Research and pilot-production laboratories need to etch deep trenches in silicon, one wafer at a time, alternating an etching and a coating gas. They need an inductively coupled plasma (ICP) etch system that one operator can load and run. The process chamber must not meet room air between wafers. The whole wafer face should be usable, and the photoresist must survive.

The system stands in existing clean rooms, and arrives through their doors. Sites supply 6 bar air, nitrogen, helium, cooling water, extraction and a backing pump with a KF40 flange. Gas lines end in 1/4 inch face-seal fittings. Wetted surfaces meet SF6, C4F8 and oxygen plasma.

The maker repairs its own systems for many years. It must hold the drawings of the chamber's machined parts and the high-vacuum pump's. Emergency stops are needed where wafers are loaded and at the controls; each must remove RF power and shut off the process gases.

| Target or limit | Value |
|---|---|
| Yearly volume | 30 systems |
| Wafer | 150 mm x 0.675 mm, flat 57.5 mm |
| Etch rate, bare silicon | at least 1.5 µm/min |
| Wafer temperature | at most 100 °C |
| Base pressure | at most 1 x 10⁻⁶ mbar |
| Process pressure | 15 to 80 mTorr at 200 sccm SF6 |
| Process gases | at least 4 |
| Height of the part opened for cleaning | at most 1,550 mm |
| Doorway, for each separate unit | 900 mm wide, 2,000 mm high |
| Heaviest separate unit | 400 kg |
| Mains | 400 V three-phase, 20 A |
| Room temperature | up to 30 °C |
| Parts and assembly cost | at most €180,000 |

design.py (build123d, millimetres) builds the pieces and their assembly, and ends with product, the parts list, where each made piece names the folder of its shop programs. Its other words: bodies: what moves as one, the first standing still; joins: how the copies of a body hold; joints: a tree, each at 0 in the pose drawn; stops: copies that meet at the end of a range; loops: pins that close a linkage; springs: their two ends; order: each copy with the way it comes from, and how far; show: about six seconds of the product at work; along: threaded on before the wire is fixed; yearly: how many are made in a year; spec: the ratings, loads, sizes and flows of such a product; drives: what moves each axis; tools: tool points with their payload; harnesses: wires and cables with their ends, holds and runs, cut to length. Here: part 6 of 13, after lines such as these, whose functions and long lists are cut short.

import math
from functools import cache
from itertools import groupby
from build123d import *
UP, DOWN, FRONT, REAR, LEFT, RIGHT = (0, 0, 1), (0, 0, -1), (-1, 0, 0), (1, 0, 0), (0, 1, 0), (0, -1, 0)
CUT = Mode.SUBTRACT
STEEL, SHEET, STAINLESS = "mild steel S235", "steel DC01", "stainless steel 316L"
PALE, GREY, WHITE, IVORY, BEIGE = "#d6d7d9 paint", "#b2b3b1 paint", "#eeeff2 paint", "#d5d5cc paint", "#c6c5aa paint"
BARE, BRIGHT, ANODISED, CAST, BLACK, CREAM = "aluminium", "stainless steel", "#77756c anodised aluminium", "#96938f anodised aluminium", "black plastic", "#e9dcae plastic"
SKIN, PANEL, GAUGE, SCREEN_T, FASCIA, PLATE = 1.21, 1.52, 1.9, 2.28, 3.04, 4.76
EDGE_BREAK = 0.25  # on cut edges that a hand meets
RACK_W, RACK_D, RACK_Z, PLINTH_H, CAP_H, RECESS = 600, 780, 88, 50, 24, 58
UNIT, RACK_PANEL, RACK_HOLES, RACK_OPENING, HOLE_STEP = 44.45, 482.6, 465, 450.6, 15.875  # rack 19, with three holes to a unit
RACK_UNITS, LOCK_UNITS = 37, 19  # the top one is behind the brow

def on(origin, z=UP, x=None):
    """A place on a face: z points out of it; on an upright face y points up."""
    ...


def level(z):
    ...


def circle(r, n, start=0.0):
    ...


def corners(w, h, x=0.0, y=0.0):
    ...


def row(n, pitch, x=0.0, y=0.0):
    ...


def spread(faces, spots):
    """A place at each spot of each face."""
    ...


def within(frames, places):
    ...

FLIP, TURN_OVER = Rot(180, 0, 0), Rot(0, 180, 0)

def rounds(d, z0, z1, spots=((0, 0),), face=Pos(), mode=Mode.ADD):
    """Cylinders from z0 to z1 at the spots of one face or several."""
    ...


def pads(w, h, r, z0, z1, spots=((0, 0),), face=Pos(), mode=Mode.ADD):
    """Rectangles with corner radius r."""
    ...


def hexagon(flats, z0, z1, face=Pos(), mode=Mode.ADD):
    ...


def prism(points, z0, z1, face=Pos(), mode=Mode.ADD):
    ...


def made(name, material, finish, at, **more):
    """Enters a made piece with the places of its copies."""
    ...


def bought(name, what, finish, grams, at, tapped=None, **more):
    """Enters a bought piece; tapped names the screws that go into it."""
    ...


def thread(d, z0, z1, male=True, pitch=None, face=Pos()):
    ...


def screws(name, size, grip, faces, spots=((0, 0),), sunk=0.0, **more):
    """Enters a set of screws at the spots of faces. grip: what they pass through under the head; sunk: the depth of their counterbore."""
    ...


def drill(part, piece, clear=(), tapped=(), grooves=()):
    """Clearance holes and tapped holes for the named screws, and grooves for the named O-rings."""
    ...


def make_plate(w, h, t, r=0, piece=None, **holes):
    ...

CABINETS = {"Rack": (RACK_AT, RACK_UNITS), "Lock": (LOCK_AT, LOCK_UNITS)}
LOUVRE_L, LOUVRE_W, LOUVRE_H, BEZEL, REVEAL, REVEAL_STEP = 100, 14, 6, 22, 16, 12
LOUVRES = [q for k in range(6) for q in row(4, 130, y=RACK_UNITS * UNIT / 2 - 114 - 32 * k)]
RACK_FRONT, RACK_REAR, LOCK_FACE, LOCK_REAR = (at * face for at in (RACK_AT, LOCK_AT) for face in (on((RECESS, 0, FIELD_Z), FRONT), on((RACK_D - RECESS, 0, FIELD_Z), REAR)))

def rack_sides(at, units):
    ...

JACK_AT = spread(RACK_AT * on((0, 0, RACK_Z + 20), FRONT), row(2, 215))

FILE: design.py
@bought("Jack screw", "T-handle screw M12 x 90 with lock nut", BLACK, 90, within(JACK_AT, level(30) * Rot(-90, 0, 0)), threads=[thread(12, 12.7, -45)])
def make_jack_screw():
    with BuildPart() as p:
        rounds(12, -45, 50)
        hexagon(19, 12.7, 19)
        pads(52, 14, 6, 48, 60)
    return p.part


def make_louvre():
    """The room under one hood; it opens downward."""
    with BuildPart() as p:
        prism([(-LOUVRE_W / 2, 0), (LOUVRE_W / 2, 0), (-LOUVRE_W / 2, LOUVRE_H)], -LOUVRE_L / 2, LOUVRE_L / 2, on((0, 0, 0), REAR))
        prism([(-LOUVRE_L / 2, 0), (LOUVRE_L / 2, 0), (LOUVRE_L / 2 - LOUVRE_H, LOUVRE_H), (LOUVRE_H - LOUVRE_L / 2, LOUVRE_H)], -LOUVRE_W, LOUVRE_W, on((0, 0, 0), RIGHT), Mode.INTERSECT)
    return p.part


@made("Rack side", SHEET, IVORY, rack_sides(*CABINETS["Rack"]))
def make_rack_side():
    louvre = make_louvre()
    with BuildPart() as hood:
        add(louvre)
        chamfer(hood.faces().sort_by(Axis.Y)[0].edges().sort_by(Axis.Z)[1:], EDGE_BREAK)
    with BuildPart() as p:
        pads(RACK_D - 60, RACK_UNITS * UNIT - 2, 0, 0, PANEL)
        with Locations(*spread(level(PANEL), LOUVRES)):
            add(hood.part)
        with Locations(*LOUVRES):
            add(louvre, mode=CUT)
        drill(p, "Rack side", clear=["Rack side screw"])
    return p.part


@made("Lock side", SHEET, PALE, rack_sides(*CABINETS["Lock"]))
def make_lock_side():
    return make_plate(RACK_D - 60, LOCK_UNITS * UNIT - 2, PANEL, 3, "Lock side", clear=["Rack side screw"])


# ---------------------------------------------------------------- rack panels

def bay(face, first, units):
    """The middle of a panel that begins so many units up."""
    return face * Pos(0, (first + units / 2) * UNIT)


BAYS = {  # units high, and where each copy sits
    "Blank panel": (4, [bay(RACK_FRONT, 0, 4), bay(RACK_FRONT, 4, 4)]),
    "Crate panel": (7, [bay(RACK_FRONT, 8, 7)]),
    "Generator": (4, [bay(RACK_FRONT, 15, 4)]),
    "Controller panel": (2, [bay(RACK_FRONT, 19, 2)]),
    "Control panel": (7, [bay(RACK_FRONT, 21, 7)]),
    "Breaker panel": (4, [bay(RACK_FRONT, 28, 4), bay(RACK_FRONT, 32, 4)]),
    "Lower socket panel": (7, [bay(RACK_REAR, 0, 7)]),
    "Middle socket panel": (6, [bay(RACK_REAR, 7, 6)]),
    "Upper socket panel": (4, [bay(RACK_REAR, 13, 4)]),
    "Rack back": (15, [bay(RACK_REAR, 17, 15)]),
    "Isolator panel": (4, [bay(RACK_REAR, 32, 4)]),
    "Lock drawer panel": (3, [bay(LOCK_FACE, 0, 3), bay(LOCK_FACE, 3, 3)]),
    "Lock front": (12, [bay(LOCK_FACE, 6, 12)]),
    "Lock back": (18, [bay(LOCK_REAR, 0, 18)]),
}


def fitted(panel, spots):
    """Places on the face of each copy of a rack panel."""
    return spread(within(BAYS[panel][1], level(FASCIA)), spots)


HANDLE_PITCH, HANDLES_APART, GENERATOR_H, GENERATOR_D, BREAKER_D, MAINS_ROW = 102, 428, 165, 420, 58, 12
HANDLE_AT = [place for panel, y in (("Breaker panel", -5), ("Control panel", -92), ("Crate panel", -92), ("Rack back", 213), ("Lock drawer panel", 0), ("Lock front", -68)) for place in fitted(panel, row(2, HANDLES_APART, y=y))]
CARD_W, CARD_H, CARD_T, CARDS = 68, 280, 2.66, 6
TRIMMER_HOLES = [(168, 36), *row(2, 32, 168, -8), (-4, -112)]
*CARD_AT, SUPPLY_CARD_AT = fitted("Crate panel", row(CARDS, CARD_W))
BREAKER_AT, MAIN_BREAKER_AT, POLE = fitted("Breaker panel", [(22, 22)]), fitted("Isolator panel", [(96, MAINS_ROW)]), 18
EAR_HOLES = {2: 76.2, 3: 57.15, 4: 101.6, 15: 10 * UNIT}  # rack 19: units high, and how far apart; other panels take the middle holes of their end units
screws("Rack panel screw", "ISO7045 M6x8", FASCIA, [place for panel, (units, _) in BAYS.items() for place in fitted(panel, corners(RACK_HOLES, EAR_HOLES.get(units, (units - 1) * UNIT)))])
screws("Handle screw", "ISO7045 M4x10", FASCIA, within(HANDLE_AT, level(-FASCIA) * FLIP), circle(HANDLE_PITCH / 2, 2, 90))
screws("Card screw", "ISO7045 M3x8", CARD_T, within([*CARD_AT, SUPPLY_CARD_AT], level(CARD_T)), circle(CARD_H / 2 - 6, 2, 90))
